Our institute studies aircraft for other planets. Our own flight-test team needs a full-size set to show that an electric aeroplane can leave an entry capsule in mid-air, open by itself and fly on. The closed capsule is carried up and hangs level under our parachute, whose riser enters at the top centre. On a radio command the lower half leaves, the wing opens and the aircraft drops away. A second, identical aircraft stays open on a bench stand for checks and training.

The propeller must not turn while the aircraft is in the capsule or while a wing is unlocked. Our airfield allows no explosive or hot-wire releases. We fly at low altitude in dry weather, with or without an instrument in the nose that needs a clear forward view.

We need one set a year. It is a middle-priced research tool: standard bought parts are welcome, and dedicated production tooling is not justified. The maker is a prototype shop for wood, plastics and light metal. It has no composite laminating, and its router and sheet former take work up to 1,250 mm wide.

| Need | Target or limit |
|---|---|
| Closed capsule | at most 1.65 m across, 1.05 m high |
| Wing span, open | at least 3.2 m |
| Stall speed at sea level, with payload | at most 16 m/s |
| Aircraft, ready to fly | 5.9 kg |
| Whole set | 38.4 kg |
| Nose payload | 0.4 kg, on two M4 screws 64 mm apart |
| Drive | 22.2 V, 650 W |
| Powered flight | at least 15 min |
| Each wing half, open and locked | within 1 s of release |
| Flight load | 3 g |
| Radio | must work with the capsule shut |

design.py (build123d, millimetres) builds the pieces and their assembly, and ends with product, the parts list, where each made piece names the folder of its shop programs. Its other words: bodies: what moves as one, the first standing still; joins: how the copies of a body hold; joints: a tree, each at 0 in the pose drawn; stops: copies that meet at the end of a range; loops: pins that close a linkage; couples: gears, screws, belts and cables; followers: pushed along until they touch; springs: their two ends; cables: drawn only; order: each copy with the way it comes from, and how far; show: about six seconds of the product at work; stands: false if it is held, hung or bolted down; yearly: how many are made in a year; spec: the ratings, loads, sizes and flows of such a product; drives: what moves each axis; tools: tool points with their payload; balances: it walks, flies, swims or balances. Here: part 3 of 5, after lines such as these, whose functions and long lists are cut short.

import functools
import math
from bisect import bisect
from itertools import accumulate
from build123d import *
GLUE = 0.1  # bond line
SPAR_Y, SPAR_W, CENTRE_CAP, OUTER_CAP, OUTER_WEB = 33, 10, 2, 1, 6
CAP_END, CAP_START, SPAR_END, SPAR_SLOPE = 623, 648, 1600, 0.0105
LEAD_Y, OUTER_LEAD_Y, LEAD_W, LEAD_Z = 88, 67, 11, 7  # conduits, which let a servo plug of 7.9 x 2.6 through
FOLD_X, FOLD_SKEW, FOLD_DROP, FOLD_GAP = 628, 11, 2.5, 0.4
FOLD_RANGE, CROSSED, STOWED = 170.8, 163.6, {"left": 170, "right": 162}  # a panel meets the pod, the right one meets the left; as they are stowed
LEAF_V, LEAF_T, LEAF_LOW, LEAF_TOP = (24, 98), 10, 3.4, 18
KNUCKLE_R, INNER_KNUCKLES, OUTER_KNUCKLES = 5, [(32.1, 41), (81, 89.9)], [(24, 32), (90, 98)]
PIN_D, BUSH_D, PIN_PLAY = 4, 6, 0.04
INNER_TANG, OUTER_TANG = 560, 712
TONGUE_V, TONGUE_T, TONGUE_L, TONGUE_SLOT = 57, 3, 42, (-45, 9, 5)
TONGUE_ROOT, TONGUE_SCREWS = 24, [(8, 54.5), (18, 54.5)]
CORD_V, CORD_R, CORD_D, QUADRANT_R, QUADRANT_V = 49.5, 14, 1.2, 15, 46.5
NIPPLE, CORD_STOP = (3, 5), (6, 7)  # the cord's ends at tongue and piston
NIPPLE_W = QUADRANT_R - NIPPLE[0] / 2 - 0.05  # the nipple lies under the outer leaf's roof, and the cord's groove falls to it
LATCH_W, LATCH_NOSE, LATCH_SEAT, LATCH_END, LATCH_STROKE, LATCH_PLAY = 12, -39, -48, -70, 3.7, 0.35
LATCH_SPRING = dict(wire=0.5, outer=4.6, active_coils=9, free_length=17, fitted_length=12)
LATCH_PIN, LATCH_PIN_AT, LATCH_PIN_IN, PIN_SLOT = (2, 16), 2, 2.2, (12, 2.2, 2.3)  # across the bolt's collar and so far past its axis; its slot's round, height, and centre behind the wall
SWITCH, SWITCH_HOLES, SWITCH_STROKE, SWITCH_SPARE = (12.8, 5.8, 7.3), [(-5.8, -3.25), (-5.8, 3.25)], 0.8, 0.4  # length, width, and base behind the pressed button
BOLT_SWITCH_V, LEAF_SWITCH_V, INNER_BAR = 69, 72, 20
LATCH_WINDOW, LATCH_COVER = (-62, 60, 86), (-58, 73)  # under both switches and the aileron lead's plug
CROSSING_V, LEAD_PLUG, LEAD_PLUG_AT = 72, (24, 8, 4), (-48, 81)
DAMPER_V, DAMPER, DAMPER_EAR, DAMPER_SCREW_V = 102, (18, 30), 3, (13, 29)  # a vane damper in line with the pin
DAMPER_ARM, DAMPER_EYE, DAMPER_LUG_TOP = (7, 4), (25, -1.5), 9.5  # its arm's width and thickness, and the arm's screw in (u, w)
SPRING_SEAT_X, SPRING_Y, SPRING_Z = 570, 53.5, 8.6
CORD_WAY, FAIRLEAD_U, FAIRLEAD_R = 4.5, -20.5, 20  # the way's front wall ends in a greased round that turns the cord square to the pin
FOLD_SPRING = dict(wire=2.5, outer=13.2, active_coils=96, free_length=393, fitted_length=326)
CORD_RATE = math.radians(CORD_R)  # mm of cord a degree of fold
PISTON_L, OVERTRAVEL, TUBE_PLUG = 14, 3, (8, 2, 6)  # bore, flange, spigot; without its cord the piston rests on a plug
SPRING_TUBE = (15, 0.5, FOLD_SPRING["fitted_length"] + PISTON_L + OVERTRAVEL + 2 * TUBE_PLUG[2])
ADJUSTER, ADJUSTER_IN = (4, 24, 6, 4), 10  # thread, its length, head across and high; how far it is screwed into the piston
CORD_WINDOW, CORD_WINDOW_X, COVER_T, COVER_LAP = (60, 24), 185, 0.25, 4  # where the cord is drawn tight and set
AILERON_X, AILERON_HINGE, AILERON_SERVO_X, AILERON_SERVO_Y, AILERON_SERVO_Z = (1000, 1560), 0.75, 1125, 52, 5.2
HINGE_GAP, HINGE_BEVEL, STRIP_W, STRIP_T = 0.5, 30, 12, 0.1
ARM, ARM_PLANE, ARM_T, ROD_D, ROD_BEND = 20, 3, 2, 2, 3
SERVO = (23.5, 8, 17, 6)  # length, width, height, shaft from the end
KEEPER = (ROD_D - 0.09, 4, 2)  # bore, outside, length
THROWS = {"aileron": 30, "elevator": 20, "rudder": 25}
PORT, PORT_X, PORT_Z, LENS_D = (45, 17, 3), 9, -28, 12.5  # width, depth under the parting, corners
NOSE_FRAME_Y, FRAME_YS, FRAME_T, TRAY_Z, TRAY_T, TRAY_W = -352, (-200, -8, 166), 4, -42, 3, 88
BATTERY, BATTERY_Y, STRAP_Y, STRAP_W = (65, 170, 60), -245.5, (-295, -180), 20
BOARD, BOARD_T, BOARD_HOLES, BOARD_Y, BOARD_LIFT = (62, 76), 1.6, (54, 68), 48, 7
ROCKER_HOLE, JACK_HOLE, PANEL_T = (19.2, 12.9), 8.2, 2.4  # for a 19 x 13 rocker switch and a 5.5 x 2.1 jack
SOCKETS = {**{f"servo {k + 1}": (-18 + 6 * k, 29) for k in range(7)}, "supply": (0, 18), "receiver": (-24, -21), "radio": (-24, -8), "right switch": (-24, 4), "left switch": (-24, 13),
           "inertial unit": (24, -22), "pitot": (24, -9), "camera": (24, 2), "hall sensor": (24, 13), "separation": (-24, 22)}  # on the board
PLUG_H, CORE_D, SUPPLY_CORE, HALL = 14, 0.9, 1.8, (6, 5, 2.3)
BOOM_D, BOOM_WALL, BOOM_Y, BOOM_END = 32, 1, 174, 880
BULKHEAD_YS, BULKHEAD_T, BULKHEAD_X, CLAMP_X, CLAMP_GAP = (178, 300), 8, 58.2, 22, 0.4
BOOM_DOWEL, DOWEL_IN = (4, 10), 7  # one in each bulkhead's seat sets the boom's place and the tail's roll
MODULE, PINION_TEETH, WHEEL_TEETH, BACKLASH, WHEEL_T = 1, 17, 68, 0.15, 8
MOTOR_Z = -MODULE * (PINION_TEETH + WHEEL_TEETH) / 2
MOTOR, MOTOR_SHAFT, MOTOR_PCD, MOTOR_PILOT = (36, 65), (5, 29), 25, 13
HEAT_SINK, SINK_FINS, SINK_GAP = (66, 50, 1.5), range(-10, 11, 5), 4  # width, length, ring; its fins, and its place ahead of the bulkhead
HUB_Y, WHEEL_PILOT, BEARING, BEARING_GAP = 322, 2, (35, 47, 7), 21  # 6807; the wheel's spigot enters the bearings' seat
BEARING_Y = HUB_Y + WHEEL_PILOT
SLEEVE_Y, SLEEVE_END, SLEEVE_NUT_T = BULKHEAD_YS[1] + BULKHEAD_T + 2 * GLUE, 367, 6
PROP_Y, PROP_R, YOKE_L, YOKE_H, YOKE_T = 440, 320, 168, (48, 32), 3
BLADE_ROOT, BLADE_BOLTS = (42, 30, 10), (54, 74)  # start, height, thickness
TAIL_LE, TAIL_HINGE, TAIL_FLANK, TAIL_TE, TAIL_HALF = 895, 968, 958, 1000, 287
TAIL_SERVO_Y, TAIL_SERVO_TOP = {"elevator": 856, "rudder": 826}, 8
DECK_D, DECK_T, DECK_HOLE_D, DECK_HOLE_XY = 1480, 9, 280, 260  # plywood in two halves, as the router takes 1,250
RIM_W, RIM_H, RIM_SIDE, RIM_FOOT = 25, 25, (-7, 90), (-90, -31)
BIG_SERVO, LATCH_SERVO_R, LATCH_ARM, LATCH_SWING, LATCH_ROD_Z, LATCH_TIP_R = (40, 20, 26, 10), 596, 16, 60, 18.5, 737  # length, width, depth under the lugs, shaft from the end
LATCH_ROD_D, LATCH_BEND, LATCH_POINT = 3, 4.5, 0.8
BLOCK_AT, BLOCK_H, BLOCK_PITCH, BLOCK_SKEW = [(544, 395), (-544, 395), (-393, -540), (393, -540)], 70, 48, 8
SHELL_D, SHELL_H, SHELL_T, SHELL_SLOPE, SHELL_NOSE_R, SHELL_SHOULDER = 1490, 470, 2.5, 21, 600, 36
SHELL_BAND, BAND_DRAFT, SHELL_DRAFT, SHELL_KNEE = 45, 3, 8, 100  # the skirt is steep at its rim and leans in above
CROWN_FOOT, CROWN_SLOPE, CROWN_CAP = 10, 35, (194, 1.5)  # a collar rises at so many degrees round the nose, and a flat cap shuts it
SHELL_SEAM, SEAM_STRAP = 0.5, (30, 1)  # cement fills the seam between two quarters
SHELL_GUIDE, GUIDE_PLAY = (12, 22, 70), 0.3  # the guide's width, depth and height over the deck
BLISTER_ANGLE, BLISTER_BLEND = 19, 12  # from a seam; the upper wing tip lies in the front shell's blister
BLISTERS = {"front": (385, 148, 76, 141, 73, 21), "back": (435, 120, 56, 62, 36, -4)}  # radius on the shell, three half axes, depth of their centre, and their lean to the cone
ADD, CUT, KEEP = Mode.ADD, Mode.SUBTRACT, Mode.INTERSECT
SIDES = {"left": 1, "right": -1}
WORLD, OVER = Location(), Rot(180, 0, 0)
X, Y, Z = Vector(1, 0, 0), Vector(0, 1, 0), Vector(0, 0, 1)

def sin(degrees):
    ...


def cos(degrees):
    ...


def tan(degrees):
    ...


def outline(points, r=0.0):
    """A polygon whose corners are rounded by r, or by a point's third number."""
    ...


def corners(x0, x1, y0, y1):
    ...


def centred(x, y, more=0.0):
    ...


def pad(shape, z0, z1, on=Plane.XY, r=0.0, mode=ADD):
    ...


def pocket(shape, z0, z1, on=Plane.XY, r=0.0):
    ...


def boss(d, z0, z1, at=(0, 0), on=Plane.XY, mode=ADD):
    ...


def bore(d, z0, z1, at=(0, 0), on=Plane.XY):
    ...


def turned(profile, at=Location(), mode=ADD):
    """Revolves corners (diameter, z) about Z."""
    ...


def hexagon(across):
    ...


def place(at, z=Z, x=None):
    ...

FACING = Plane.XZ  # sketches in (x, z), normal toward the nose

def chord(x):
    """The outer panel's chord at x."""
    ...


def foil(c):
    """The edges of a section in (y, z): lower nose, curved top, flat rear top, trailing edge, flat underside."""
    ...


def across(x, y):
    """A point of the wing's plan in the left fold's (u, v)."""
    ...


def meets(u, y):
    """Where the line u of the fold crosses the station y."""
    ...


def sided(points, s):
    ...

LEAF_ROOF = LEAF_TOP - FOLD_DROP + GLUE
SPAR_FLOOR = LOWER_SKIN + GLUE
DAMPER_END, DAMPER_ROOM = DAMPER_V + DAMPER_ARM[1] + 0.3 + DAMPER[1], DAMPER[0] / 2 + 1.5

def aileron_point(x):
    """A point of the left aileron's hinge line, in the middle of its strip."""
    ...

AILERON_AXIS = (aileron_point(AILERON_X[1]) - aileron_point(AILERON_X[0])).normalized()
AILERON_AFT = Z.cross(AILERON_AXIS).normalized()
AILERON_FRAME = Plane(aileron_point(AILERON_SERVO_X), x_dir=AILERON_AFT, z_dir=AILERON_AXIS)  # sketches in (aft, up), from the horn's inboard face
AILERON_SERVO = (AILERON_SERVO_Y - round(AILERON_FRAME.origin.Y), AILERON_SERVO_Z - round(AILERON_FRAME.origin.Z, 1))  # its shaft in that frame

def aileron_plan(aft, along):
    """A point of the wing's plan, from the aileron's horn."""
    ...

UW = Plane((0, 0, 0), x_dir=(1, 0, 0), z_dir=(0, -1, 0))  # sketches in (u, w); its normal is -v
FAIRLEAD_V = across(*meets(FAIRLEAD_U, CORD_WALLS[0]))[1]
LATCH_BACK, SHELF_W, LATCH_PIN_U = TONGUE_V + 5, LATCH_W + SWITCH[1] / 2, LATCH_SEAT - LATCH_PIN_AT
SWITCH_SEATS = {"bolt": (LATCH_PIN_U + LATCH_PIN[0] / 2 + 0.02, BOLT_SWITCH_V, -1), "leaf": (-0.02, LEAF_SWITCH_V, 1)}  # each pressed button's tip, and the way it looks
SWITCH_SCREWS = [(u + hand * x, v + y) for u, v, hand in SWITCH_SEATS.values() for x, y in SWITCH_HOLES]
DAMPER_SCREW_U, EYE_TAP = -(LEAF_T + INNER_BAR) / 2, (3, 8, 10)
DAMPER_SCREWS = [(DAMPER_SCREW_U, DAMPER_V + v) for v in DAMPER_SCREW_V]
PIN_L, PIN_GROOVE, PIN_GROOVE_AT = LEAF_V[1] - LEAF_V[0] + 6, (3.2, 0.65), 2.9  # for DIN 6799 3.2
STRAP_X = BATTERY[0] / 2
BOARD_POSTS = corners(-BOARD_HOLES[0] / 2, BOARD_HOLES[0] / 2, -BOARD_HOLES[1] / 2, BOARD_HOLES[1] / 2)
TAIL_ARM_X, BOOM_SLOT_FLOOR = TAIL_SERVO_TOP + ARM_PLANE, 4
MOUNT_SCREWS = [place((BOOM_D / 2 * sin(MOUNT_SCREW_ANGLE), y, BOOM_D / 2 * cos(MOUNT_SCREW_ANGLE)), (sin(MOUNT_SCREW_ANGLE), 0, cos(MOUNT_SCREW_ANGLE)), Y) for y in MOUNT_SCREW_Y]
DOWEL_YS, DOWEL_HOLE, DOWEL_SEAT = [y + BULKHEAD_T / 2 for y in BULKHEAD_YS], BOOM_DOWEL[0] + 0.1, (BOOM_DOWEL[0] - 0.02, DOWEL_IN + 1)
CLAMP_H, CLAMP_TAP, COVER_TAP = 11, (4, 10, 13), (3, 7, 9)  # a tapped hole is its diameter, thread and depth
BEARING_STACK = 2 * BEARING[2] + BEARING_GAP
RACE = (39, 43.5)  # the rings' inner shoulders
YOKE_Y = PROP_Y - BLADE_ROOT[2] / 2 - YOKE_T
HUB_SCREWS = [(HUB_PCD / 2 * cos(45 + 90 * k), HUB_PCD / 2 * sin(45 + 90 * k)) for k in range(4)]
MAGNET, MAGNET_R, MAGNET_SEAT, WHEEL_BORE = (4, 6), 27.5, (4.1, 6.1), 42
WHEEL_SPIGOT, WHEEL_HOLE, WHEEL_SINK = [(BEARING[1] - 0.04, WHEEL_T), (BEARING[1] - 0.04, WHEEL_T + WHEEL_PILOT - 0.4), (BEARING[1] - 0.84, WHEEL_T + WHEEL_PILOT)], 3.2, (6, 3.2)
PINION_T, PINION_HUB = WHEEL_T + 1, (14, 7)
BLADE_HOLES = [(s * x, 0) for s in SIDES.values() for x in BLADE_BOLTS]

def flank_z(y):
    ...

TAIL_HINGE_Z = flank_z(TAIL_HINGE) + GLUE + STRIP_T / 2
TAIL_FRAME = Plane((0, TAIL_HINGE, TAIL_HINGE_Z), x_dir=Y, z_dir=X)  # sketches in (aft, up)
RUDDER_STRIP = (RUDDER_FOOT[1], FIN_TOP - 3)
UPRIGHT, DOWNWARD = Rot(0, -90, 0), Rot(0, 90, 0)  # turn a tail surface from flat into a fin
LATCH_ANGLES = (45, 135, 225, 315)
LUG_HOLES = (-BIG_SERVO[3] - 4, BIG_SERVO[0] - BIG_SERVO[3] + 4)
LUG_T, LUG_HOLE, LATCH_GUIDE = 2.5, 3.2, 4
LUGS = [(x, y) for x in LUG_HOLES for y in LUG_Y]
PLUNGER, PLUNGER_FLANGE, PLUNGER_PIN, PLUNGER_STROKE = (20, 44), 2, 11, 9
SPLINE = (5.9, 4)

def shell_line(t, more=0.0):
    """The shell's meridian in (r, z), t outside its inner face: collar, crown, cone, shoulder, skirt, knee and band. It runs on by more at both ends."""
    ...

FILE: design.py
@functools.cache
def shell_form(t, more=0.0, arc=360, inset=0.0):
    """All that lies within that meridian; a quarter's is inset by half a seam."""
    line = [Pos(-inset, 0) * edge for edge in shell_line(t, more)]
    ends = [line[-1] @ 1, (0, SHELL_H + more), (0, -more), line[0] @ 0]
    return Solid.revolve(Plane.XZ * Face(Wire(line + [Edge.make_line(*pair) for pair in zip(ends, ends[1:])])), arc, Axis.Z)


def blister_form(name, t):
    """An ellipsoid that is sunk into the cone, t outside the blister's inner face."""
    r, length, width, height, depth, lean = BLISTERS[name]
    cone = shell_line(SHELL_T)[2] @ 0
    a, b, c = (half - SHELL_T + t for half in (length, width, height))
    ball = Solid.make_sphere(1, Plane.YZ.rotated((-90, 0, 0))).transform_geometry(Matrix([[a, 0, 0, 0], [0, b, 0, 0], [0, 0, c, 0], [0, 0, 0, 1]]))
    return Rot(0, 0, BLISTER_ANGLE) * Pos(r, 0, cone.Y + (r - cone.X) * tan(SHELL_SLOPE) + depth) * Rot(0, lean - SHELL_SLOPE, 0) * OVER * ball


SHELL_LIP = SHELL_H - DECK_T / 2  # the deck's face, when the shell is shut
SHELL_HOLE, SHELL_HOLE_Z = 6, SHELL_LIP - LATCH_ROD_Z


def blistered(form, name, t):
    """The shell's form with a blister blended into it."""
    if not name:
        return form
    whole = form.fuse(blister_form(name, t)).solid()
    cone, dome = (max(whole.faces().filter_by(kind), key=lambda f: f.area) for kind in (GeomType.CONE, GeomType.BSPLINE))
    return whole.fillet(BLISTER_BLEND - t, [edge for edge in dome.edges() if edge in cone.edges()])


def make_quarter(blister=None):
    with BuildPart() as part:
        for t, mode in ((SHELL_T, ADD), (0, CUT)):
            add(blistered(Pos(SHELL_SEAM / 2, SHELL_SEAM / 2) * shell_form(t, 0, 90, SHELL_SEAM / 2), blister, t), mode=mode)
        bore(SHELL_HOLE, SHELL_D / 2 - 5, SHELL_D / 2 + 5, (0, SHELL_HOLE_Z), Plane.YZ.rotated((0, 0, LATCH_ANGLES[0])))
    return part.part


def make_shell_quarter():
    return make_quarter()


def make_tall_blister_quarter():
    return make_quarter("front")


def make_low_blister_quarter():
    return make_quarter("back")


STRAP_GAP = 2 * GLUE  # at the seam; its edges touch


def make_seam_strap():
    """Bonded inside, over the seam of two quarters."""
    outer, inner = shell_line(-STRAP_GAP)[1:], shell_line(-STRAP_GAP - SEAM_STRAP[1])[1:]
    with BuildPart() as part:
        with BuildSketch(FACING):
            with BuildLine():
                add(inner + outer)
                Line(inner[0] @ 0, outer[0] @ 0)
                Line(inner[-1] @ 1, outer[-1] @ 1)
            make_face()
        extrude(amount=SEAM_STRAP[0] / 2, both=True)
    return part.part


def make_crown_cap():
    with BuildPart() as part:
        boss(CROWN_CAP[0], 0, CROWN_CAP[1])
    return part.part


def make_shell_guide():
    """A wedge inside the skirt. One slides down each end of the deck's rims: the four centre and clock the shell, and leave it free to shrink."""
    (wide, deep, high), r = SHELL_GUIDE, SHELL_D / 2
    half = [(wide / 2, SHELL_LIP - high), (wide / 2, SHELL_LIP - RIM_H + 6), (1, SHELL_LIP - 4)]
    with BuildPart() as part:
        pad(corners(r - deep, r, -20, 20), SHELL_LIP - high, SHELL_LIP - RIM_H - 4)
        add(Rot(0, 0, 180) * shell_form(-GLUE - 3), mode=CUT)
        pad(half + sided(half[::-1], -1), r - deep, r, Plane.YZ)
        add(Rot(0, 0, 180) * shell_form(-GLUE), mode=KEEP)
    return part.part

PUSH_PAD_Z = SHELL_LIP - BLOCK_H - GLUE - PLUNGER_FLANGE  # pressed home, the pads stop on the plungers' flanges, and the holes face the latch rods


def make_push_pad():
    """A ledge inside the skirt for a block's plungers; x is the radius, z runs toward the apex."""
    knee = shell_line(-GLUE)[4] @ 1
    r, high = knee.X - (knee.Y - PUSH_PAD_Z) * tan(SHELL_DRAFT), 70
    top = r - high * tan(SHELL_DRAFT)
    with BuildPart() as part:
        turned([(2 * (r - 108), 0), (2 * r, 0), (2 * top, high), (2 * top - 6, high), (2 * r - 7, 3), (2 * (r - 108), 3)])
        pad(corners(0, r, -50, 50), 0, high, mode=KEEP)
        for y in (-30, 30):
            pad([(r - 104, 2), (r - 2.5, 2), (top - 2, high), (top - 7, high)], y - 1.2, y + 1.2, FACING)
    return part.part


# Bought parts

def tapped(d, thread, depth, at):
    """A blind hole for a coarse thread, into -z."""
    core = d - {3: 0.5, 4: 0.7}[d]
    turned([(0, 0), (d, 0), (d, -thread), (core, -thread), (core, -depth), (0, -depth - 0.3 * core)], at, CUT)


def make_screw(d, length, head, key, socket):
    """head: its corners (diameter, z) from the shank outward and up."""
    with BuildPart() as part:
        turned([(0, -length), (0.78 * d, -length), (d, 0.12 * d - length), *head, (0, head[-1][1])])
        pocket(hexagon(key), head[-1][1] - socket, head[-1][1])
    return part.part


def make_cap_screw(d, length):
    across, key = {2: (3.8, 1.5), 3: (5.5, 2.5), 4: (7, 3)}[d]
    return make_screw(d, length, [(d, 0), (across, 0), (across, 0.9 * d), (across - 0.5, d)], key, 0.55 * d)


def make_button_screw(d, length):
    across, high, key = {3: (5.7, 1.65, 2), 4: (7.6, 2.2, 2.5), 6: (10.5, 3.3, 4)}[d]
    return make_screw(d, length, [(d, 0), (across, 0), (across, 0.15 * high), (0.9 * across, 0.4 * high), (0.68 * across, 0.78 * high), (1.25 * key, high)], key, 0.6 * high)


def make_sunk_screw(length):
    return make_screw(3, length, [(3, -1.86), (6.72, 0)], 2, 1.2)


def make_set_screw(d, length):
    return make_screw(d, length, [(d, 0)], d / 2, 0.39 * d)


def make_tapping_screw(d, length):
    across, high = {2.2: (4.2, 1.8), 2.9: (5.5, 2.4)}[d]
    with BuildPart() as part:
        turned([(0, -length), (0.4, -length), (d, 0.8 * d - length), (d, 0), (across, 0), (across, 0.55 * high), (0.67 * across, high), (0, high)])
        for w, l in ((0.25 * d, d), (d, 0.25 * d)):
            pocket(corners(-w / 2, w / 2, -l / 2, l / 2), 0.45 * high, high)
    return part.part


def make_lock_nut(d):
    across, high = {4: (7, 5), 6: (10, 7)}[d]
    with BuildPart() as part:
        pad(hexagon(across), 0, 0.8 * d)
        turned([(0, 0), (0.94 * across, 0), (0.94 * across, high - 0.6), (0.8 * across, high), (0, high)])
        bore(d, 0, high)
    return part.part


def make_collar(inner, outer, length):
    with BuildPart() as part:
        boss(outer, 0, length)
        if inner:
            bore(inner, 0, length)
    return part.part


def make_dowel(d, length):
    with BuildPart() as part:
        turned([(0, 0), (0.8 * d, 0), (d, 0.1 * d), (d, length - 0.1 * d), (0.8 * d, length), (0, length)])
    return part.part


def make_insert():
    with BuildPart() as part:
        boss(5, -8, 0)
        bore(4, -8, 0)
    return part.part


def make_clip():
    with BuildPart() as part:
        boss(7, 0, 0.6)
        bore(PIN_GROOVE[0], 0, 0.6)
        pocket([(0, -1.3), (0, 1.3), (5, 2.6), (5, -2.6)], 0, 0.6)
    return part.part


def make_case(size, r=2.0):
    """A boxed unit that stands on z = 0."""
    with BuildPart() as part:
        Box(*size, align=(Align.CENTER, Align.CENTER, Align.MIN))
        fillet(part.edges().filter_by(Axis.Y if size[1] > size[0] else Axis.X), r)
    return part.part


def make_servo_case():
    """The shaft is z, from the case's top; the case lies toward -x."""
    length, width, high, shaft = SERVO
    with BuildPart() as part:
        pad(corners(shaft - length, shaft, -width / 2, width / 2), -high, 0, r=1)
        bore(4, -5, 0)
    return part.part


def make_servo_arm():
    with BuildPart() as part:
        boss(3.95, -5, ARM_PLANE)
        boss(7, 0.5, ARM_PLANE + ARM_T)
        pad([(-3, 0), (3, 0), (2.5, -ARM), (-2.5, -ARM)], ARM_PLANE, ARM_PLANE + ARM_T)
        boss(5, ARM_PLANE, ARM_PLANE + ARM_T, (0, -ARM))
        bore(ROD_D + 0.05, 0, 10, (0, -ARM))
    return part.part


def make_big_servo_case():
    """The shaft is z, from the lugs' underside."""
    length, width, deep, shaft = BIG_SERVO
    with BuildPart() as part:
        pad(corners(-shaft, length - shaft, -width / 2, width / 2), -deep, LUG_T + 6, r=1.5)
        pad(corners(LUG_HOLES[0] - 3.5, LUG_HOLES[1] + 3.5, -width / 2 + 1, width / 2 - 1), 0, LUG_T, r=1.5)
        boss(14, LUG_T, LUG_T + 8)
        bore(SPLINE[0] + 0.05, 0, LUG_T + 8)
        for at in LUGS:
            bore(LUG_HOLE, 0, LUG_T, at)
    return part.part


def make_big_servo_shaft():
    """A 25-tooth spline, drawn at its mean diameter where it enters the coupler."""
    with BuildPart() as part:
        boss(SPLINE[0], 0, LUG_T + 8.4)
        boss(SPLINE[0] - 0.02, 0, LUG_T + 8.5 + SPLINE[1])
    return part.part


def make_big_servo_arm():
    top = LATCH_ROD_Z - LATCH_BEND
    with BuildPart() as part:
        boss(SPLINE[0], 0, top - 1)
        boss(9, LUG_T + 8.5, top)
        pad([(-4, 0), (4, 0), (3.5, -LATCH_ARM), (-3.5, -LATCH_ARM)], top - ARM_T, top)
        boss(7, top - ARM_T, top, (0, -LATCH_ARM))
        bore(LATCH_ROD_D + 0.05, 0, top, (0, -LATCH_ARM))
    return part.part


def make_motor_case():
    """Its face is z = 0, and the shaft points along z."""
    d, length = MOTOR
    with BuildPart() as part:
        turned([(0, -length), (d - 3, -length), (d, 1.5 - length), (d, -0.5), (d - 1, 0), (MOTOR_PILOT - 0.05, 0), (MOTOR_PILOT - 0.05, 2), (MOTOR_SHAFT[0] + 0.05, 2), (MOTOR_SHAFT[0] + 0.05, -8), (17, -8), (17, 8 - length), (0, 8 - length)])
        for s in SIDES.values():
            bore(3, -6, 0, (s * MOTOR_PCD / 2, 0))
    return part.part


def make_motor_rotor():
    d, length = MOTOR_SHAFT[0] - 0.01, MOTOR_SHAFT[1]
    with BuildPart() as part:
        turned([(0, 8.1 - MOTOR[1]), (16, 8.1 - MOTOR[1]), (16, -8.1), (d, -8.1), (d, length), (0, length)])
        pocket(corners(d / 2 - 0.5, d, -d, d), length - 14, length)
    return part.part


def make_inner_ring():
    with BuildPart() as part:
        turned([(BEARING[0], 0), (RACE[0], 0), (RACE[0], 1.5), (41, 2), (41, BEARING[2] - 2), (RACE[0], BEARING[2] - 1.5), (RACE[0], BEARING[2]), (BEARING[0], BEARING[2])])
    return part.part


def make_outer_ring():
    w = BEARING[2]
    with BuildPart() as part:
        turned([(RACE[1], 0), (BEARING[1], 0), (BEARING[1], w), (RACE[1], w), (RACE[1], w - 0.4), (RACE[0] + 0.1, w - 0.4), (RACE[0] + 0.1, w - 1.45), (41.05, w - 1.95), (41.05, 1.95), (RACE[0] + 0.1, 1.45), (RACE[0] + 0.1, 0.4), (RACE[1], 0.4)])
    return part.part


def make_heat_sink():
    """Clips round the motor; z is the motor's, and it is open toward +y."""
    wide, long, wall = HEAT_SINK
    with BuildPart() as part:
        with BuildSketch():
            Circle(MOTOR[0] / 2 + wall)
            with Locations(*((0, y) for y in SINK_FINS)):
                Rectangle(wide, 1)
            Circle(MOTOR[0] / 2, mode=CUT)
            add(outline(corners(-10, 10, 12, 30)), mode=CUT)
        extrude(amount=long)
    return part.part


def make_damper_body():
    """y is the fold's v, from the arm's front face; the ear points toward -x."""
    front, end = DAMPER_END - DAMPER_V - DAMPER[1], DAMPER_END - DAMPER_V
    with BuildPart() as part:
        boss(DAMPER[0], -end, -front, on=UW)
        pad(corners(-INNER_BAR, 0, DAMPER_SCREW_V[0] - 5, end), -DAMPER_EAR / 2, DAMPER_EAR / 2, r=2)
        bore(8.05, 3 - end, -front, on=UW)
        for v in DAMPER_SCREW_V:
            bore(3.4, -DAMPER_EAR, DAMPER_EAR, (DAMPER_SCREW_U, v))
    return part.part


def make_damper_rotor():
    """Its arm points along x."""
    (wide, thick), reach = DAMPER_ARM, math.hypot(*DAMPER_EYE)
    with BuildPart() as part:
        with BuildSketch(UW):
            Circle(6)
            SlotCenterPoint((reach / 2, 0), (reach, 0), wide)
        extrude(amount=-thick)
        boss(8, DAMPER_V - DAMPER_END + 3.1, 0, on=UW)
        bore(3.2, -thick, 0, (reach, 0), UW)
    return part.part


def make_cord_adjuster():
    """A hollow screw; z runs from its tip to its head."""
    d, length, across, head = ADJUSTER
    with BuildPart() as part:
        boss(d, 0, length)
        pad(hexagon(across), length, length + head)
        bore(CORD_D + 0.4, 0, length + head)
    return part.part


def make_microswitch():
    """Its button, pressed, ends at x = 0."""
    length, width, base = SWITCH
    with BuildPart() as part:
        pad(corners(-base, -0.9, -length / 2, length / 2), 0, width)
        bore(1.65, -4 - SWITCH_SPARE, 0, (0, width / 2), Plane.YZ)
        for at in SWITCH_HOLES:
            bore(2.1, 0, width, at)
    return part.part


def make_switch_button():
    with BuildPart() as part:
        turned([(0, -4), (1.6, -4), (1.6, -0.3), (1, 0), (0, 0)], place((0, 0, SWITCH[1] / 2), X))
    return part.part


def make_rocker_switch():
    """The panel's face is z = 0."""
    with BuildPart() as part:
        pad(centred(21, 15), 0, 2)
        pad(centred(19, 12.7), -11, 0)
        pad([(-8.3, 2), (8.3, 2), (8.3, 5.1), (-8.3, 3.1)], -5, 5, FACING)
        for s in SIDES.values():
            pad(sided(corners(3.1, 3.9, -2.4, 2.4), s), -17.1, -11)
    return part.part


def make_jack():
    """The panel's face is z = 0."""
    with BuildPart() as part:
        turned([(0, -13), (6.5, -13), (6.5, -8), (8, -8), (8, 0), (10, 0), (10, 2), (5.6, 2), (5.6, -7), (2.1, -7), (2.1, 1), (0, 1)])
    return part.part


def make_jack_nut():
    with BuildPart() as part:
        pad(hexagon(13), 0, 4)
        bore(8, 0, 4)
    return part.part


def make_camera():
    """z runs forward from its back."""
    with BuildPart() as part:
        pad(corners(-12, 12, -12, 12), 0, 22, r=2)
        boss(LENS_D, 22, 44)
    return part.part


def make_pitot():
    """z runs forward from the nose frame's rear face."""
    with BuildPart() as part:
        boss(3.9, 0, FRAME_T + 46)
        bore(1.5, FRAME_T + 10, FRAME_T + 46)
        pad(corners(-9, 9, -9, 9), -10, 0, r=1)
    return part.part


def make_strap():
    """Round the battery and through the tray; z = 0 is the tray's top."""
    with BuildPart() as part:
        pad(corners(-STRAP_X - 1.5, STRAP_X + 1.5, -TRAY_T - 1.5, BATTERY[2] + 1.5), -STRAP_W / 2, STRAP_W / 2, FACING, r=1.9)
        pocket(corners(-STRAP_X, STRAP_X, -TRAY_T, BATTERY[2]), -STRAP_W, STRAP_W, FACING, r=0.4)
    return part.part


def make_arming_socket():
    """XT60; z points out of the pod."""
    with BuildPart() as part:
        pad(corners(-8, 8, -4.1, 4.1), -16, 0)
        pocket(corners(-6.9, 6.9, -3, 3), -8, 0)
    return part.part


def make_arming_plug():
    with BuildPart() as part:
        pad(corners(-6.91, 6.91, -3.01, 3.01), -8, 0.1)
        pad(corners(-8, 8, -4.1, 4.1), 0.1, 10, r=2)
    return part.part


def make_plunger():
    """A spring plunger, its flange on z = 0."""
    with BuildPart() as part:
        turned([(0, 1 - PLUNGER[1]), (PLUNGER[0] - 0.1, 1 - PLUNGER[1]), (PLUNGER[0] - 0.1, 0), (PLUNGER[0] + 2, 0), (PLUNGER[0] + 2, PLUNGER_FLANGE), (0, PLUNGER_FLANGE)])
        bore(PLUNGER_PIN + 0.05, -12 - PLUNGER_STROKE, PLUNGER_FLANGE)
    return part.part


def make_plunger_pin():
    top = PLUNGER_FLANGE + PLUNGER_STROKE
    with BuildPart() as part:
        turned([(0, -12), (PLUNGER_PIN, -12), (PLUNGER_PIN, top - 2), (PLUNGER_PIN - 3, top), (0, top)])
    return part.part


# Fitting: where each copy sits, what holds it, how it moves, and in which order it goes in

SEATS, BODIES = {}, {"deck": []}
JOINS, JOINTS, STOPS, LOOPS, COUPLES, FOLLOWERS, SPRINGS, DRIVES, TOOLS, CABLES, ORDER = ([] for _ in range(11))


def fit(name, body, at):
    """Seats one more copy of a piece on a body, and gives the copy's name."""
    SEATS.setdefault(name, []).append(at)
    BODIES.setdefault(body, []).append(copy := f"{name}-{len(SEATS[name])}")
    return copy


def fitted(name, piece):
    return [at * piece for at in SEATS[name]]


def spot(frame, point=(0, 0, 0)):
    return [round(v, 4) for v in (frame * Pos(*point)).position]


def way(frame, direction):
    return [round(v, 6) for v in (frame * Pos(*Vector(direction).normalized())).position - frame.position]


def join(how, copies, *others):
    JOINS.extend([copy, other, how] for copy in ([copies] if isinstance(copies, str) else copies) for other in others)


def joint(name, kind, on, frame, axis, span=None, moves=None, **more):
    JOINTS.append({"name": name, "type": kind, "on": on, "moves": moves or name, "at": spot(frame), "axis": way(frame, axis), **({"range": list(span)} if span else {}), **more})
    return name


def put(copies, frame=None, direction=None, travel=None):
    return {"put": [copies] if isinstance(copies, str) else list(copies), **({"from": way(frame, direction), "travel": travel} if frame else {})}


def put_along(copy, frame, *moves):
    return {"put": [copy], "path": [[round(v * Vector(m).length, 4) for v in way(frame, m)] for m in moves]}


def group(name, *steps):
    ORDER.append({"group": name, "steps": list(steps)})
    return "@" + name


def run(body, frame, *points, r=12):
    """A stretch of a cable on one body: straight from point to point, with each corner rounded."""
    points, through = [Vector(p) for p in points], []
    for k, (a, b) in enumerate(zip(points, points[1:])):
        along = (b - a).normalized()
        cut = along * min(r, 0.45 * (b - a).length)
        through += [[body, spot(frame, p), way(frame, along)] for p in (a + cut if k else a, b - cut if k < len(points) - 2 else b)]
    return through


def cable(d, finish, *stretches):
    CABLES.append({"d": d, "finish": finish, "through": [p for stretch in stretches for p in stretch]})


def fit_linkage(name, fixed, hinge, hand, shaft, case_turn, surface, strip, horn, rod, throw, after):
    """Servo, arm, rod and horn of one surface. hinge has x aft and y away from the horn; the servo's shaft points along hand * z."""
    arm_body, rod_body = f"{name} arm", f"{name} rod"
    face = hinge * Rot(0, 90 - 90 * hand, 0)
    servo = face * Pos(hand * shaft[0], shaft[1], -ARM_PLANE)
    pins = [Vector(hand * shaft[0], shaft[1] - ARM), Vector(0, -ARM)]
    case, arm = fit("Servo", fixed, servo * Rot(0, 0, case_turn + 90 - 90 * hand)), fit("Servo arm", arm_body, servo)
    horn = fit(horn, name, hinge * Pos(0, 0, min(hand, 0) * ARM_T))
    rod = fit(rod, rod_body, face * place(pins[0] + Z * (ARM_T + ROD_BEND), Z, pins[1] - pins[0]))
    keepers = [fit("Keeper", rod_body, face * Pos(pin - Z * (KEEPER[2] + 0.1))) for pin in pins]
    join("glue", horn, surface)
    join("press", keepers, rod)
    joint(name, "hinge", fixed, hinge, Z, (-throw, throw), flexes=strip, **after)
    joint(arm_body, "hinge", fixed, hinge * Pos(*shaft), Z)
    joint(rod_body, "hinge", arm_body, hinge * Pos(shaft[0], shaft[1] - ARM, hand * ARM_T / 2), Z)
    LOOPS.append({"between": [rod_body, name], "at": spot(hinge, (0, -ARM, hand * ARM_T / 2)), "axis": way(hinge, Z)})
    DRIVES.append({"joint": name, "by": [case, arm], "rated": 0.3, "peak": 0.5, "speed": 400})
    return case, arm, [put(horn, hinge, -Y, 30), put(rod, face, Z, 15), *(put_along(keeper, face, (0, 0, -4.7), (0, -12, 0)) for keeper in keepers)]


def fit_board(body, at):
    """The board on its mount; gives the mount, the steps that follow it, and the board's frame."""
    mount, top = fit("Board mount", body, at), at * Pos(0, 0, BOARD_LIFT)
    board, screws = fit("Board", body, top), [fit("Board screw", body, top * Pos(*post, BOARD_T)) for post in BOARD_POSTS]
    return mount, [put(board, at, Z, 100), put(screws, at, Z, 20)], top


SERVO_CORES, SWITCH_CORES = ("white", "red", "black"), ("white", "black")


def cores(colours, through, side, pitch=CORE_D):
    """Loose cores that lie next to each other toward side, and start at that pitch."""
    ways, flat = [Vector(w) for _, _, w in through], [Vector(side)]
    for before, now in zip(ways, ways[1:]):
        flat.append(flat[-1] - (before + now) * (flat[-1].dot(now) / (1 + before.dot(now))))
    for k, colour in enumerate(colours):
        offsets = [side * ((k - (len(colours) - 1) / 2) * (pitch if i == 0 else CORE_D)) for i, side in enumerate(flat)]
        cable(CORE_D, f"{colour} plastic", [[on, spot(WORLD, Vector(at) + offset), w] for (on, at, w), offset in zip(through, offsets)])


def from_socket(body, board, name, x=0):
    return [[body, spot(board, (SOCKETS[name][0] + x, SOCKETS[name][1], z)), way(board, Z)] for z in (BOARD_T, PLUG_H)]


def plug_in(body, board, name, stretch, d=2):
    """A lead from its socket on the board: loose cores for a servo or a switch, else a sheathed cable."""
    through = from_socket(body, board, name) + stretch
    if "servo" in name:
        cores(SERVO_CORES, through, way(board, Y), 2.54)
    elif "switch" in name:
        cores(SWITCH_CORES, through, way(board, Y), 2)
    else:
        cable(d, "black plastic", through)


def fit_supply(body, frame, panel, holder, places, board, from_board, from_battery):
    """A 7.4 V rail's switch, in the plus core, and the charging jack ahead of it. The panel and both leads' ways are given in frame."""
    face, (switch_x, jack_x) = frame * panel, places
    switch, jack = fit("Control switch", body, face * Pos(switch_x, 0)), fit("Charging jack", body, face * Pos(jack_x, 0))
    nut = fit("Jack nut", body, face * Pos(jack_x, 0, -PANEL_T) * OVER)
    join("snap", switch, holder)
    tag = lambda x, y, depth: [spot(panel, (x, y, -depth - more)) for more in (5, 0)]
    near, far = (tag(switch_x + math.copysign(3.5, hand * (jack_x - switch_x)), 0, 17.1) for hand in (1, -1))
    for s, colour, end in ((-1, "red", far), (1, "black", tag(jack_x, 1.5, 13))):
        aside = lambda points: [Vector(p) + X * s for p in points]
        cable(SUPPLY_CORE, f"{colour} silicone", run(body, frame, *aside(from_battery), *tag(jack_x, 1.5 * s, 13)))
        cable(SUPPLY_CORE, f"{colour} silicone", from_socket(body, board, "supply", 2.5 * s), run(body, frame, *aside(from_board), *end))
    cable(SUPPLY_CORE, "red silicone", run(body, frame, *tag(jack_x, -1.5, 13)[::-1], *near))
    return [put([switch, jack], face, Z, 22), put(nut, face, -Z, 12)]


def fit_fold(craft, side, wing, angle, spring, held):
    """One fold with its outer panel, at that angle. Gives the steps for the centre panel and those that hang the outer one."""
    s, body, outer, name = SIDES[side], f"{craft} fuselage", f"{craft} {side} panel", f"{craft} {side}"
    fold = wing * Pos(s * FOLD_X, 0, -FOLD_DROP) * Rot(0, 0, -s * FOLD_SKEW)
    turned_fold = fold * Rot(0, s * angle, 0)
    panel_at = turned_fold * fold.inverse() * wing
    outboard = lambda u, v, w, hand=1: fold * place((s * u, v, w), X * s * hand, Y)
    Side, spare = side.capitalize(), round((CROSSED if held and side == "right" else FOLD_RANGE) - angle, 2)

    leaf = fit(f"{Side} inner leaf", body, fold)
    bolt = fit("Latch bolt", f"{name} latch", outboard(LATCH_SEAT, TONGUE_V, LATCH_W))
    bolt_pin = fit("Latch pin", f"{name} latch", fold * place((s * LATCH_PIN_U, TONGUE_V - LATCH_PIN_IN, LATCH_W), Y))
    plug_at = outboard(LATCH_END, TONGUE_V, LATCH_W, -1)
    latch_spring, plug = fit("Latch spring", body, plug_at * Pos(0, 0, -6) * OVER), fit("Latch plug", body, plug_at)
    switch_screws = [fit("Switch screw", body, fold * Pos(s * u, v, SHELF_W - SWITCH[1]) * OVER) for u, v in SWITCH_SCREWS]
    lead_plug = fit("Lead plug", body, fold * Pos(s * LEAD_PLUG_AT[0], LEAD_PLUG_AT[1], LEAF_TOP - LEAD_PLUG[2]))
    eye = Vector(s * DAMPER_EYE[0], 0, DAMPER_EYE[1])
    damper = [fit("Damper", body, fold * Pos(0, DAMPER_V) * Rot(0, 90 - 90 * s, 0)), fit("Damper rotor", outer, turned_fold * place(Y * DAMPER_V, eye.cross(Y), eye))]
    damper_screws = [fit("Damper screw", body, fold * Pos(s * u, v, -DAMPER_EAR / 2) * OVER) for u, v in DAMPER_SCREWS]
    arm_screw = fit("Damper screw", outer, turned_fold * place(eye + Y * (DAMPER_V + DAMPER_ARM[1]), Y))
    seat = wing * place((s * SPRING_SEAT_X, SPRING_Y, SPRING_Z), X * -s)
    pull, (_, flange, spigot) = angle * CORD_RATE, TUBE_PLUG
    foot, length = seat * Pos(0, 0, flange + spigot), round(FOLD_SPRING["fitted_length"] - pull, 1)
    tube, plugs = fit("Spring tube", body, seat * Pos(0, 0, flange)), [fit("Tube plug", body, at) for at in (seat, seat * Pos(0, 0, SPRING_TUBE[2] + 2 * flange) * OVER)]
    coil, piston = fit(spring, body, foot), fit("Piston", f"{name} piston", foot * Pos(0, 0, length))
    head = length + PISTON_L - ADJUSTER_IN + ADJUSTER[1] + ADJUSTER[3]
    adjuster = fit("Cord adjuster", f"{name} piston", foot * Pos(0, 0, length + PISTON_L - ADJUSTER_IN))  # screwed out, with the wing open, until the cord lifts the piston off its plug
    cord_stop = fit("Cord stop", f"{name} piston", foot * Pos(0, 0, head))
    pin_at = fold * place((0, LEAF_V[0] - 3, 0), Y, Z)
    pin = fit("Hinge pin", body, pin_at)
    clips = [fit("Pin clip", body, pin_at * Pos(0, 0, z)) for z in (PIN_GROOVE_AT - 0.625, PIN_L - PIN_GROOVE_AT + 0.025)]

    panel, skin = fit(f"{Side} panel", outer, panel_at), fit(f"{Side} skin", outer, panel_at)
    caps = [fit("Outer cap", outer, panel_at * place((s * CAP_START, SPAR_Y, z), (s * slope, 0, 1), (s, 0, -slope))) for z, slope in ((SPAR_FLOOR, 0), (LEAF_ROOF, SPAR_SLOPE))]
    web = fit("Outer web", outer, panel_at * place((s * (OUTER_TANG + 0.5), SPAR_Y + s * OUTER_WEB / 2, SPAR_FLOOR + OUTER_CAP + GLUE), Y * -s, X * s))
    outer_leaf, tongue = fit(f"{Side} outer leaf", outer, turned_fold), fit(f"{Side} tongue", outer, turned_fold)
    bushes = [fit("Hinge bush", outer, fold * place((0, v, 0), Y)) for v, _ in OUTER_KNUCKLES]
    screws = [fit("Tongue screw", outer, turned_fold * Pos(s * u, v, LEAF_TOP)) for u, v in TONGUE_SCREWS]
    nipple = fit("Cord nipple", outer, turned_fold * place((s * TONGUE_ROOT, CORD_V, NIPPLE_W), X * s))
    covers = [fit("Cord cover", body, at * Pos(0, 0, -GLUE - COVER_T)) for at in (wing * Pos(s * CORD_WINDOW_X, SPRING_Y), fold * Pos(s * LATCH_COVER[0], LATCH_COVER[1], FOLD_DROP))]

    flip = lambda p, hand=1: Vector(hand * s * p.X, hand * p.Y, hand * p.Z)
    hinge = panel_at * place(flip(AILERON_FRAME.origin), flip(AILERON_AXIS, s), flip(AILERON_AFT))
    middle = sum(AILERON_X) / 2
    normal = AILERON_AXIS.cross(Plane.YZ.from_local_coords(foil(chord(middle))[2] % 0)).normalized()
    aileron = fit(f"{Side} aileron", f"{name} aileron", panel_at)
    strip = fit("Aileron strip", outer, panel_at * place(flip(aileron_point(middle) - normal * STRIP_T / 2), flip(normal), flip(AILERON_AXIS)))
    servo_x, servo_y = aileron_plan(AILERON_SERVO[0], 0)
    servo_cover = fit("Servo cover", outer, panel_at * place((s * servo_x, servo_y, -GLUE - COVER_T * (s < 0)), Z * -s, flip(AILERON_AFT)))
    joint(f"{name} latch", "slide", body, outboard(LATCH_SEAT, TONGUE_V, LATCH_W), -Z, (0, LATCH_STROKE))
    joint(f"{name} fold", "hinge", body, fold * Pos(0, TONGUE_V, 0), Y * s, (-angle, spare), outer,
          after={f"{name} latch": LATCH_STROKE, **held.get("after", {})}, holds_by=[held["by"], panel] if held else [bolt, tongue])
    servo, arm, linkage = fit_linkage(f"{name} aileron", outer, hinge, s, AILERON_SERVO, 180, aileron, strip, "Aileron horn", "Aileron rod", THROWS["aileron"], {"after": {**held["after"], f"{name} fold": -90}} if held else {})
    joint(f"{name} piston", "slide", body, foot * Pos(0, 0, length), -Z, (-round(pull, 2), round(spare * CORD_RATE, 2)))
    switches = []
    for (what, (u, v, hand)), presser, raised in zip(SWITCH_SEATS.items(), (bolt_pin, outer_leaf), (0, SWITCH_STROKE * bool(angle))):  # in series: the leaves have met, and the bolt is home over the tongue
        at, slide = fold * place((s * u, v, SHELF_W - SWITCH[1]), Z, X * s * hand), f"{name} {what} switch"
        switches.append([fit("Latch switch", body, at), button := fit("Switch button", slide, at * Pos(raised, 0))])
        joint(slide, "slide", body, at * Pos(0, 0, SWITCH[1] / 2), X, (-raised - SWITCH_SPARE, SWITCH_STROKE - raised))
        FOLLOWERS.append({"joint": slide, "between": [button, presser], "toward": 1})

    join("glue", [*caps, skin, outer_leaf, strip], panel)
    join("glue", servo, panel)  # servos, plugs and covers are held by adhesive tape, and peel off
    join("glue", servo_cover, skin)
    join("glue", [web, outer_leaf], *caps)  # a glass scrim in each bond keeps the carbon off the anodised leaves
    join("glue", strip, aileron)
    join("press", bushes, outer_leaf)
    join("glue", plug, leaf)  # thread locker, once the bolt's stroke is set
    join("glue", bolt_pin, bolt)
    join("glue", plugs, tube)
    STOPS.extend([{"joint": f"{name} fold", "at": -angle, "between": [outer_leaf, leaf]}, {"joint": f"{name} latch", "at": 0, "between": [bolt, leaf]}, {"joint": f"{name} latch", "at": LATCH_STROKE, "between": [bolt, plug]}])
    COUPLES.append({"follows": f"{name} piston", "drive": f"{name} fold", "ratio": round(CORD_RATE, 5), "cable": True})
    SPRINGS.append({"copy": coil, "from": [body, spot(foot)], "to": [f"{name} piston", spot(foot, (0, 0, length))]})
    SPRINGS.append({"copy": latch_spring, "from": [body, spot(plug_at, (0, 0, -6))], "to": [f"{name} latch", spot(plug_at, (0, 0, -6 - LATCH_SPRING["fitted_length"]))]})
    wrap = [[outer, spot(turned_fold, (-s * CORD_R * sin(a), CORD_V, CORD_R * cos(a))), way(turned_fold, (s * cos(a), 0, sin(a)))] for a in range(int(angle) // 20 * 20, -1, -20)]
    fairlead, spanwise = Vector(s * FAIRLEAD_U, FAIRLEAD_V + CORD_D / 2, CORD_R), Vector(s * cos(FOLD_SKEW), sin(FOLD_SKEW))
    cable(CORD_D, "stainless steel", run(f"{name} piston", foot, (0, 0, head + CORD_STOP[1]), (0, 0, length)), run(body, fold, fairlead - spanwise * 40, fairlead, fairlead + X * s * 5, r=2), wrap,
          run(outer, turned_fold, *((s * (TONGUE_ROOT + u), CORD_V, NIPPLE_W) for u in (1, NIPPLE[1]))))

    inner = lambda *points: run(body, fold, *sided(points, s), r=4)
    low = lambda x, y, z=4: (*across(x, y), z + FOLD_DROP)
    ends = [(LEAD_PLUG_AT[0] + hand * LEAD_PLUG[0] / 2, LEAD_PLUG_AT[1], LEAF_TOP - LEAD_PLUG[2] / 2) for hand in (1, -1)]
    servo_lead = [low(*aileron_plan(AILERON_SERVO[0] + SERVO[0] - SERVO[3] - 3, -ARM_PLANE - SERVO[2])), low(*meets(40, OUTER_LEAD_Y)), (18, CROSSING_V, 6.5), (11, CROSSING_V, 1.5)]
    halfway = fold * Rot(0, s * angle / 2, 0)  # the lead hangs under the pin, inside the fold, so folding never draws it tight
    cores(SERVO_CORES, run(outer, turned_fold, *sided(servo_lead, s), r=4) + [[body, spot(halfway, (0, CROSSING_V, -PIN_D + 0.5)), way(halfway, X * -s)]]
          + inner((-11, CROSSING_V, 1.5), (-INNER_BAR - 1, CROSSING_V, 1.5), (-INNER_BAR - 4, CROSSING_V + 1, 7), (ends[0][0] + 7, *ends[0][1:]), ends[0]), way(panel_at, Y))
    bolt_tags, leaf_tags = (u - hand * SWITCH[2] for u, _, hand in SWITCH_SEATS.values())
    cores(SWITCH_CORES, inner((bolt_tags, BOLT_SWITCH_V - 3, LATCH_W), (bolt_tags + 7, BOLT_SWITCH_V - 3, LATCH_W), (-INNER_BAR - 6, LEAF_SWITCH_V, LATCH_W), (leaf_tags, LEAF_SWITCH_V, LATCH_W)), way(fold, Y))
    starts = {"aileron": [ends[1], (ends[1][0] - 8, ends[1][1] - 2, ends[1][2])], "switch": [(bolt_tags, BOLT_SWITCH_V + 3, LATCH_W), (bolt_tags + 6, BOLT_SWITCH_V + 3, LATCH_W - 1), (bolt_tags + 6, LEAD_PLUG_AT[1] - 1, 8), (LATCH_WINDOW[0], LEAD_PLUG_AT[1] - 2, 7)]}
    leads = {f"{side} {what}": inner(*starts[what], low(INNER_TANG + 4, y), low(10, y), low(10, y, -10)) for what, y in (("aileron", LEAD_Y + 1.6), ("switch", LEAD_Y - 1.6))}

    below = lambda *copies: [put(c, fold, -Z, 25) for c in copies]
    leaf_set = group(f"{name} inner leaf", put(leaf), put(bolt, plug_at, Z, 40), put(latch_spring, plug_at, Z, 30), put(plug, plug_at, Z, 12), put(bolt_pin, fold, Y, 25), *below(*switches, switch_screws))
    spring_set = group(f"{name} spring", put(tube), put(plugs[0], seat, -Z, 10), put(coil, seat, Z, SPRING_TUBE[2]), put(piston, seat, Z, 70), put(plugs[1], seat, Z, 10))  # shut before it goes into the wing
    tongue_set = group(f"{name} outer leaf", put(outer_leaf), put(bushes[0], fold, -Y, 12), put(bushes[1], fold, Y, 12), put(tongue, turned_fold, -Z, 30), put(screws, turned_fold, Z, 15), put(nipple, turned_fold, -Z, 20))
    panel_set = group(f"{name} wing", put(panel), *(put(c, panel_at, -Z, 45) for c in (caps[1], web, tongue_set, caps[0], skin, [servo, arm], servo_cover)), put(aileron, panel_at, Y, 40), put(strip, panel_at, Z, 10), *linkage)
    hang = [put(panel_set, fold, -Z if angle else X * s, 250 if angle else 60), put(pin, fold, -Y, 90), put(clips, fold, -Z, 8), put(arm_screw, fold, Y, 14),
            *(put_along(c, wing, X * -s * round(pull + 22), Z * -25) for c in (adjuster, cord_stop)), put(covers[0], wing, -Z, 10), put_along(covers[1], fold, -Z, Y * -100)]
    return dict(leaf=leaf, glued=[leaf, tube, lead_plug], inside=[leaf_set, spring_set], after_skin=below(lead_plug, damper, damper_screws), hang=hang, covers=covers, panel=panel, spare=spare, leads=leads)

def fit_drive(craft, frame, after):
    """The boom with its propeller, and the motor on its bulkhead."""
    body, rotor, motor = f"{craft} fuselage", f"{craft} propeller", f"{craft} motor"
    aft, fore = (lambda y, z=0, x=X, d=d: frame * place((0, y, z), Y * d, x) for d in (1, -1))
    boom, sleeve = fit("Boom", body, frame), fit("Sleeve", body, aft(SLEEVE_Y))
    bearings = [[fit("Inner ring", body, aft(y)), fit("Outer ring", rotor, aft(y))] for y in (BEARING_Y, BEARING_Y + BEARING[2] + BEARING_GAP)]
    spacers = [fit("Inner spacer", body, aft(BEARING_Y + BEARING[2])), fit("Outer spacer", rotor, aft(BEARING_Y + BEARING[2]))]
    sleeve_nut, hub = fit("Sleeve nut", body, aft(BEARING_Y + BEARING_STACK)), fit("Hub", rotor, aft(HUB_Y))
    wheel_at = aft(HUB_Y - WHEEL_T)
    wheel, magnet = fit("Wheel", rotor, wheel_at), fit("Magnet", rotor, wheel_at * Pos(0, MAGNET_R, WHEEL_T - MAGNET_SEAT[1] + 0.05))
    wheel_screws = [fit("Wheel screw", rotor, wheel_at * Pos(*at, WHEEL_SINK[1]) * OVER) for at in HUB_SCREWS]
    rear = YOKE_Y + YOKE_T + BLADE_ROOT[2]
    plates, spacer = [fit("Yoke plate", rotor, aft(y)) for y in (YOKE_Y, rear)], fit("Yoke spacer", rotor, aft(YOKE_Y + YOKE_T))
    yoke_nut, blades = fit("Yoke nut", rotor, aft(rear + YOKE_T)), [fit("Blade", rotor, aft(PROP_Y, x=X * s)) for s in SIDES.values()]
    bolts = [fit("Long screw", rotor, fore(YOKE_Y) * Pos(*at)) for at in BLADE_HOLES]
    nuts = [fit("Blade nut", rotor, aft(rear + YOKE_T) * Pos(*at)) for at in BLADE_HOLES]
    join("glue", sleeve, boom)
    join("glue", yoke_nut, hub)  # thread locker, as on every screw of the drive; the hub's flats carry the torque
    join("glue", sleeve_nut, sleeve)

    face, back = BULKHEAD_YS[1], BULKHEAD_YS[1] + BULKHEAD_T
    bulkheads = [fit("Bulkhead", body, fore(y + BULKHEAD_T)) for y in BULKHEAD_YS]
    case, shaft = fit("Motor", body, aft(face, MOTOR_Z)), fit("Motor rotor", motor, aft(face, MOTOR_Z, -Z))
    pinion_at = aft(HUB_Y - PINION_T, MOTOR_Z, -Z)
    pinion, grub = fit("Pinion", motor, pinion_at), fit("Pinion screw", motor, pinion_at * place((MOTOR_SHAFT[0] / 2 - 0.505 + 5, 0, PINION_T + PINION_HUB[1] / 2), X))
    motor_screws = [fit("Drive screw", body, aft(back, MOTOR_Z) * Pos(s * MOTOR_PCD / 2, 0)) for s in SIDES.values()]
    sensor, sink = fit("Hall sensor", body, aft(back + GLUE, -MAGNET_R)), fit("Heat sink", body, fore(face - SINK_GAP, MOTOR_Z))
    dowels = [fit("Boom dowel", body, frame * Pos(0, y, -BOOM_D / 2 - DOWEL_IN)) for y in DOWEL_YS]
    caps = [fit("Clamp cap", body, fore(y + BULKHEAD_T)) for y in BULKHEAD_YS]
    cap_screws = [fit("Clamp screw", body, frame * Pos(s * CLAMP_X, y + BULKHEAD_T / 2, CLAMP_H)) for y in BULKHEAD_YS for s in SIDES.values()]
    join("glue", sensor, bulkheads[1])
    join("clamp", sink, case)
    for dowel, bulkhead in zip(dowels, bulkheads):
        join("press", dowel, bulkhead)
    join("clamp", bulkheads + caps, boom)  # 0.5 N m on each screw, for the thin wall
    joint(rotor, "hinge", body, aft(BEARING_Y + BEARING_STACK / 2), -Z, **after)
    joint(motor, "hinge", body, aft(face, MOTOR_Z), -Z)
    COUPLES.append({"follows": motor, "drive": rotor, "ratio": -WHEEL_TEETH / PINION_TEETH, "between": [pinion, wheel]})
    DRIVES.append({"joint": rotor, "by": [case, shaft], "rated": 2.2, "peak": 3.5, "speed": 10800})  # at 25 and 40 A; at 1,800 rpm the blades take 2 N m and give 13 N

    mount, plane, fin, skid = fit("Tail mount", body, frame), fit("Tailplane", body, frame), fit("Fin", body, frame * UPRIGHT), fit("Skid", body, frame * DOWNWARD)
    servos, surfaces = [], []
    for name, turn, fixed, middle in (("elevator", WORLD, plane, 0), ("rudder", UPRIGHT, fin, sum(RUDDER_STRIP) / 2)):
        at, Name = frame * turn, name.capitalize()
        surface = fit(Name, f"{craft} {name}", at)
        normal = Vector(0, flank_z(0) - flank_z(1), 1).normalized()
        strip = fit(f"{Name} strip", body, at * place(TAIL_FRAME.origin + X * middle - normal * STRIP_T / 2, normal, X))
        servo, arm, linkage = fit_linkage(f"{craft} {name}", body, at * TAIL_FRAME.offset(TAIL_ARM_X).location, 1, (TAIL_SERVO_Y[name] - TAIL_HINGE, -TAIL_HINGE_Z), 0,
                                          surface, strip, "Tail horn", f"{Name} rod", THROWS[name], after if name == "rudder" else {})
        join("glue", strip, fixed, surface)
        join("glue", fixed, mount)
        join("glue", servo, mount)  # taped into its bed, and shut in by the boom
        servos.append(put([servo, arm], at, X, 30))
        surfaces += [put(surface, frame, Y, 40), put(strip, at, (0, 1, 0.2) if name == "elevator" else Z, 40), *linkage]
    join("glue", skid, mount)
    mount_screws = [put(fit("Tapping screw", body, frame * at), frame * at, Z, 12) for at in MOUNT_SCREWS]

    tail = group(f"{craft} tail", put(mount), *servos, put(plane, frame, X, 320), put(fin, frame, Z, 20), put(skid, frame, -Z, 20))
    wheel_set = group(f"{craft} wheel", put(wheel), put(magnet, frame, Y, 10))
    boom_set = group(f"{craft} boom", put(boom), *(put(c, frame, Y, 600) for c in (sleeve, bearings[0], spacers, bearings[1], sleeve_nut, hub)), put(wheel_set, frame, -Y, 160), put(wheel_screws, frame, -Y, 16),
                     *(put(c, frame, Y, 470) for c in (plates[0], spacer, blades, plates[1], yoke_nut)), put(bolts, frame, -Y, 30), put(nuts, frame, Y, 15), put(tail, frame, Y, 110), *mount_screws, *surfaces)
    front_set = group(f"{craft} front bulkhead", put(bulkheads[0]), put(dowels[0], frame, Z, 25))
    motor_set = group(f"{craft} motor", put(bulkheads[1]), put(dowels[1], frame, Z, 25), put([case, shaft], frame, -Y, 35), put(sink, frame, -Y, 65), put(motor_screws + [sensor], frame, Y, 16), put(pinion, frame, Y, 20), put(grub, frame, -Z, 8))
    return bulkheads, [put(c, frame, Z, 110) for c in (front_set, motor_set, boom_set, caps, cap_screws)]  # the boom's two holes gauge the bulkheads while their bond cures
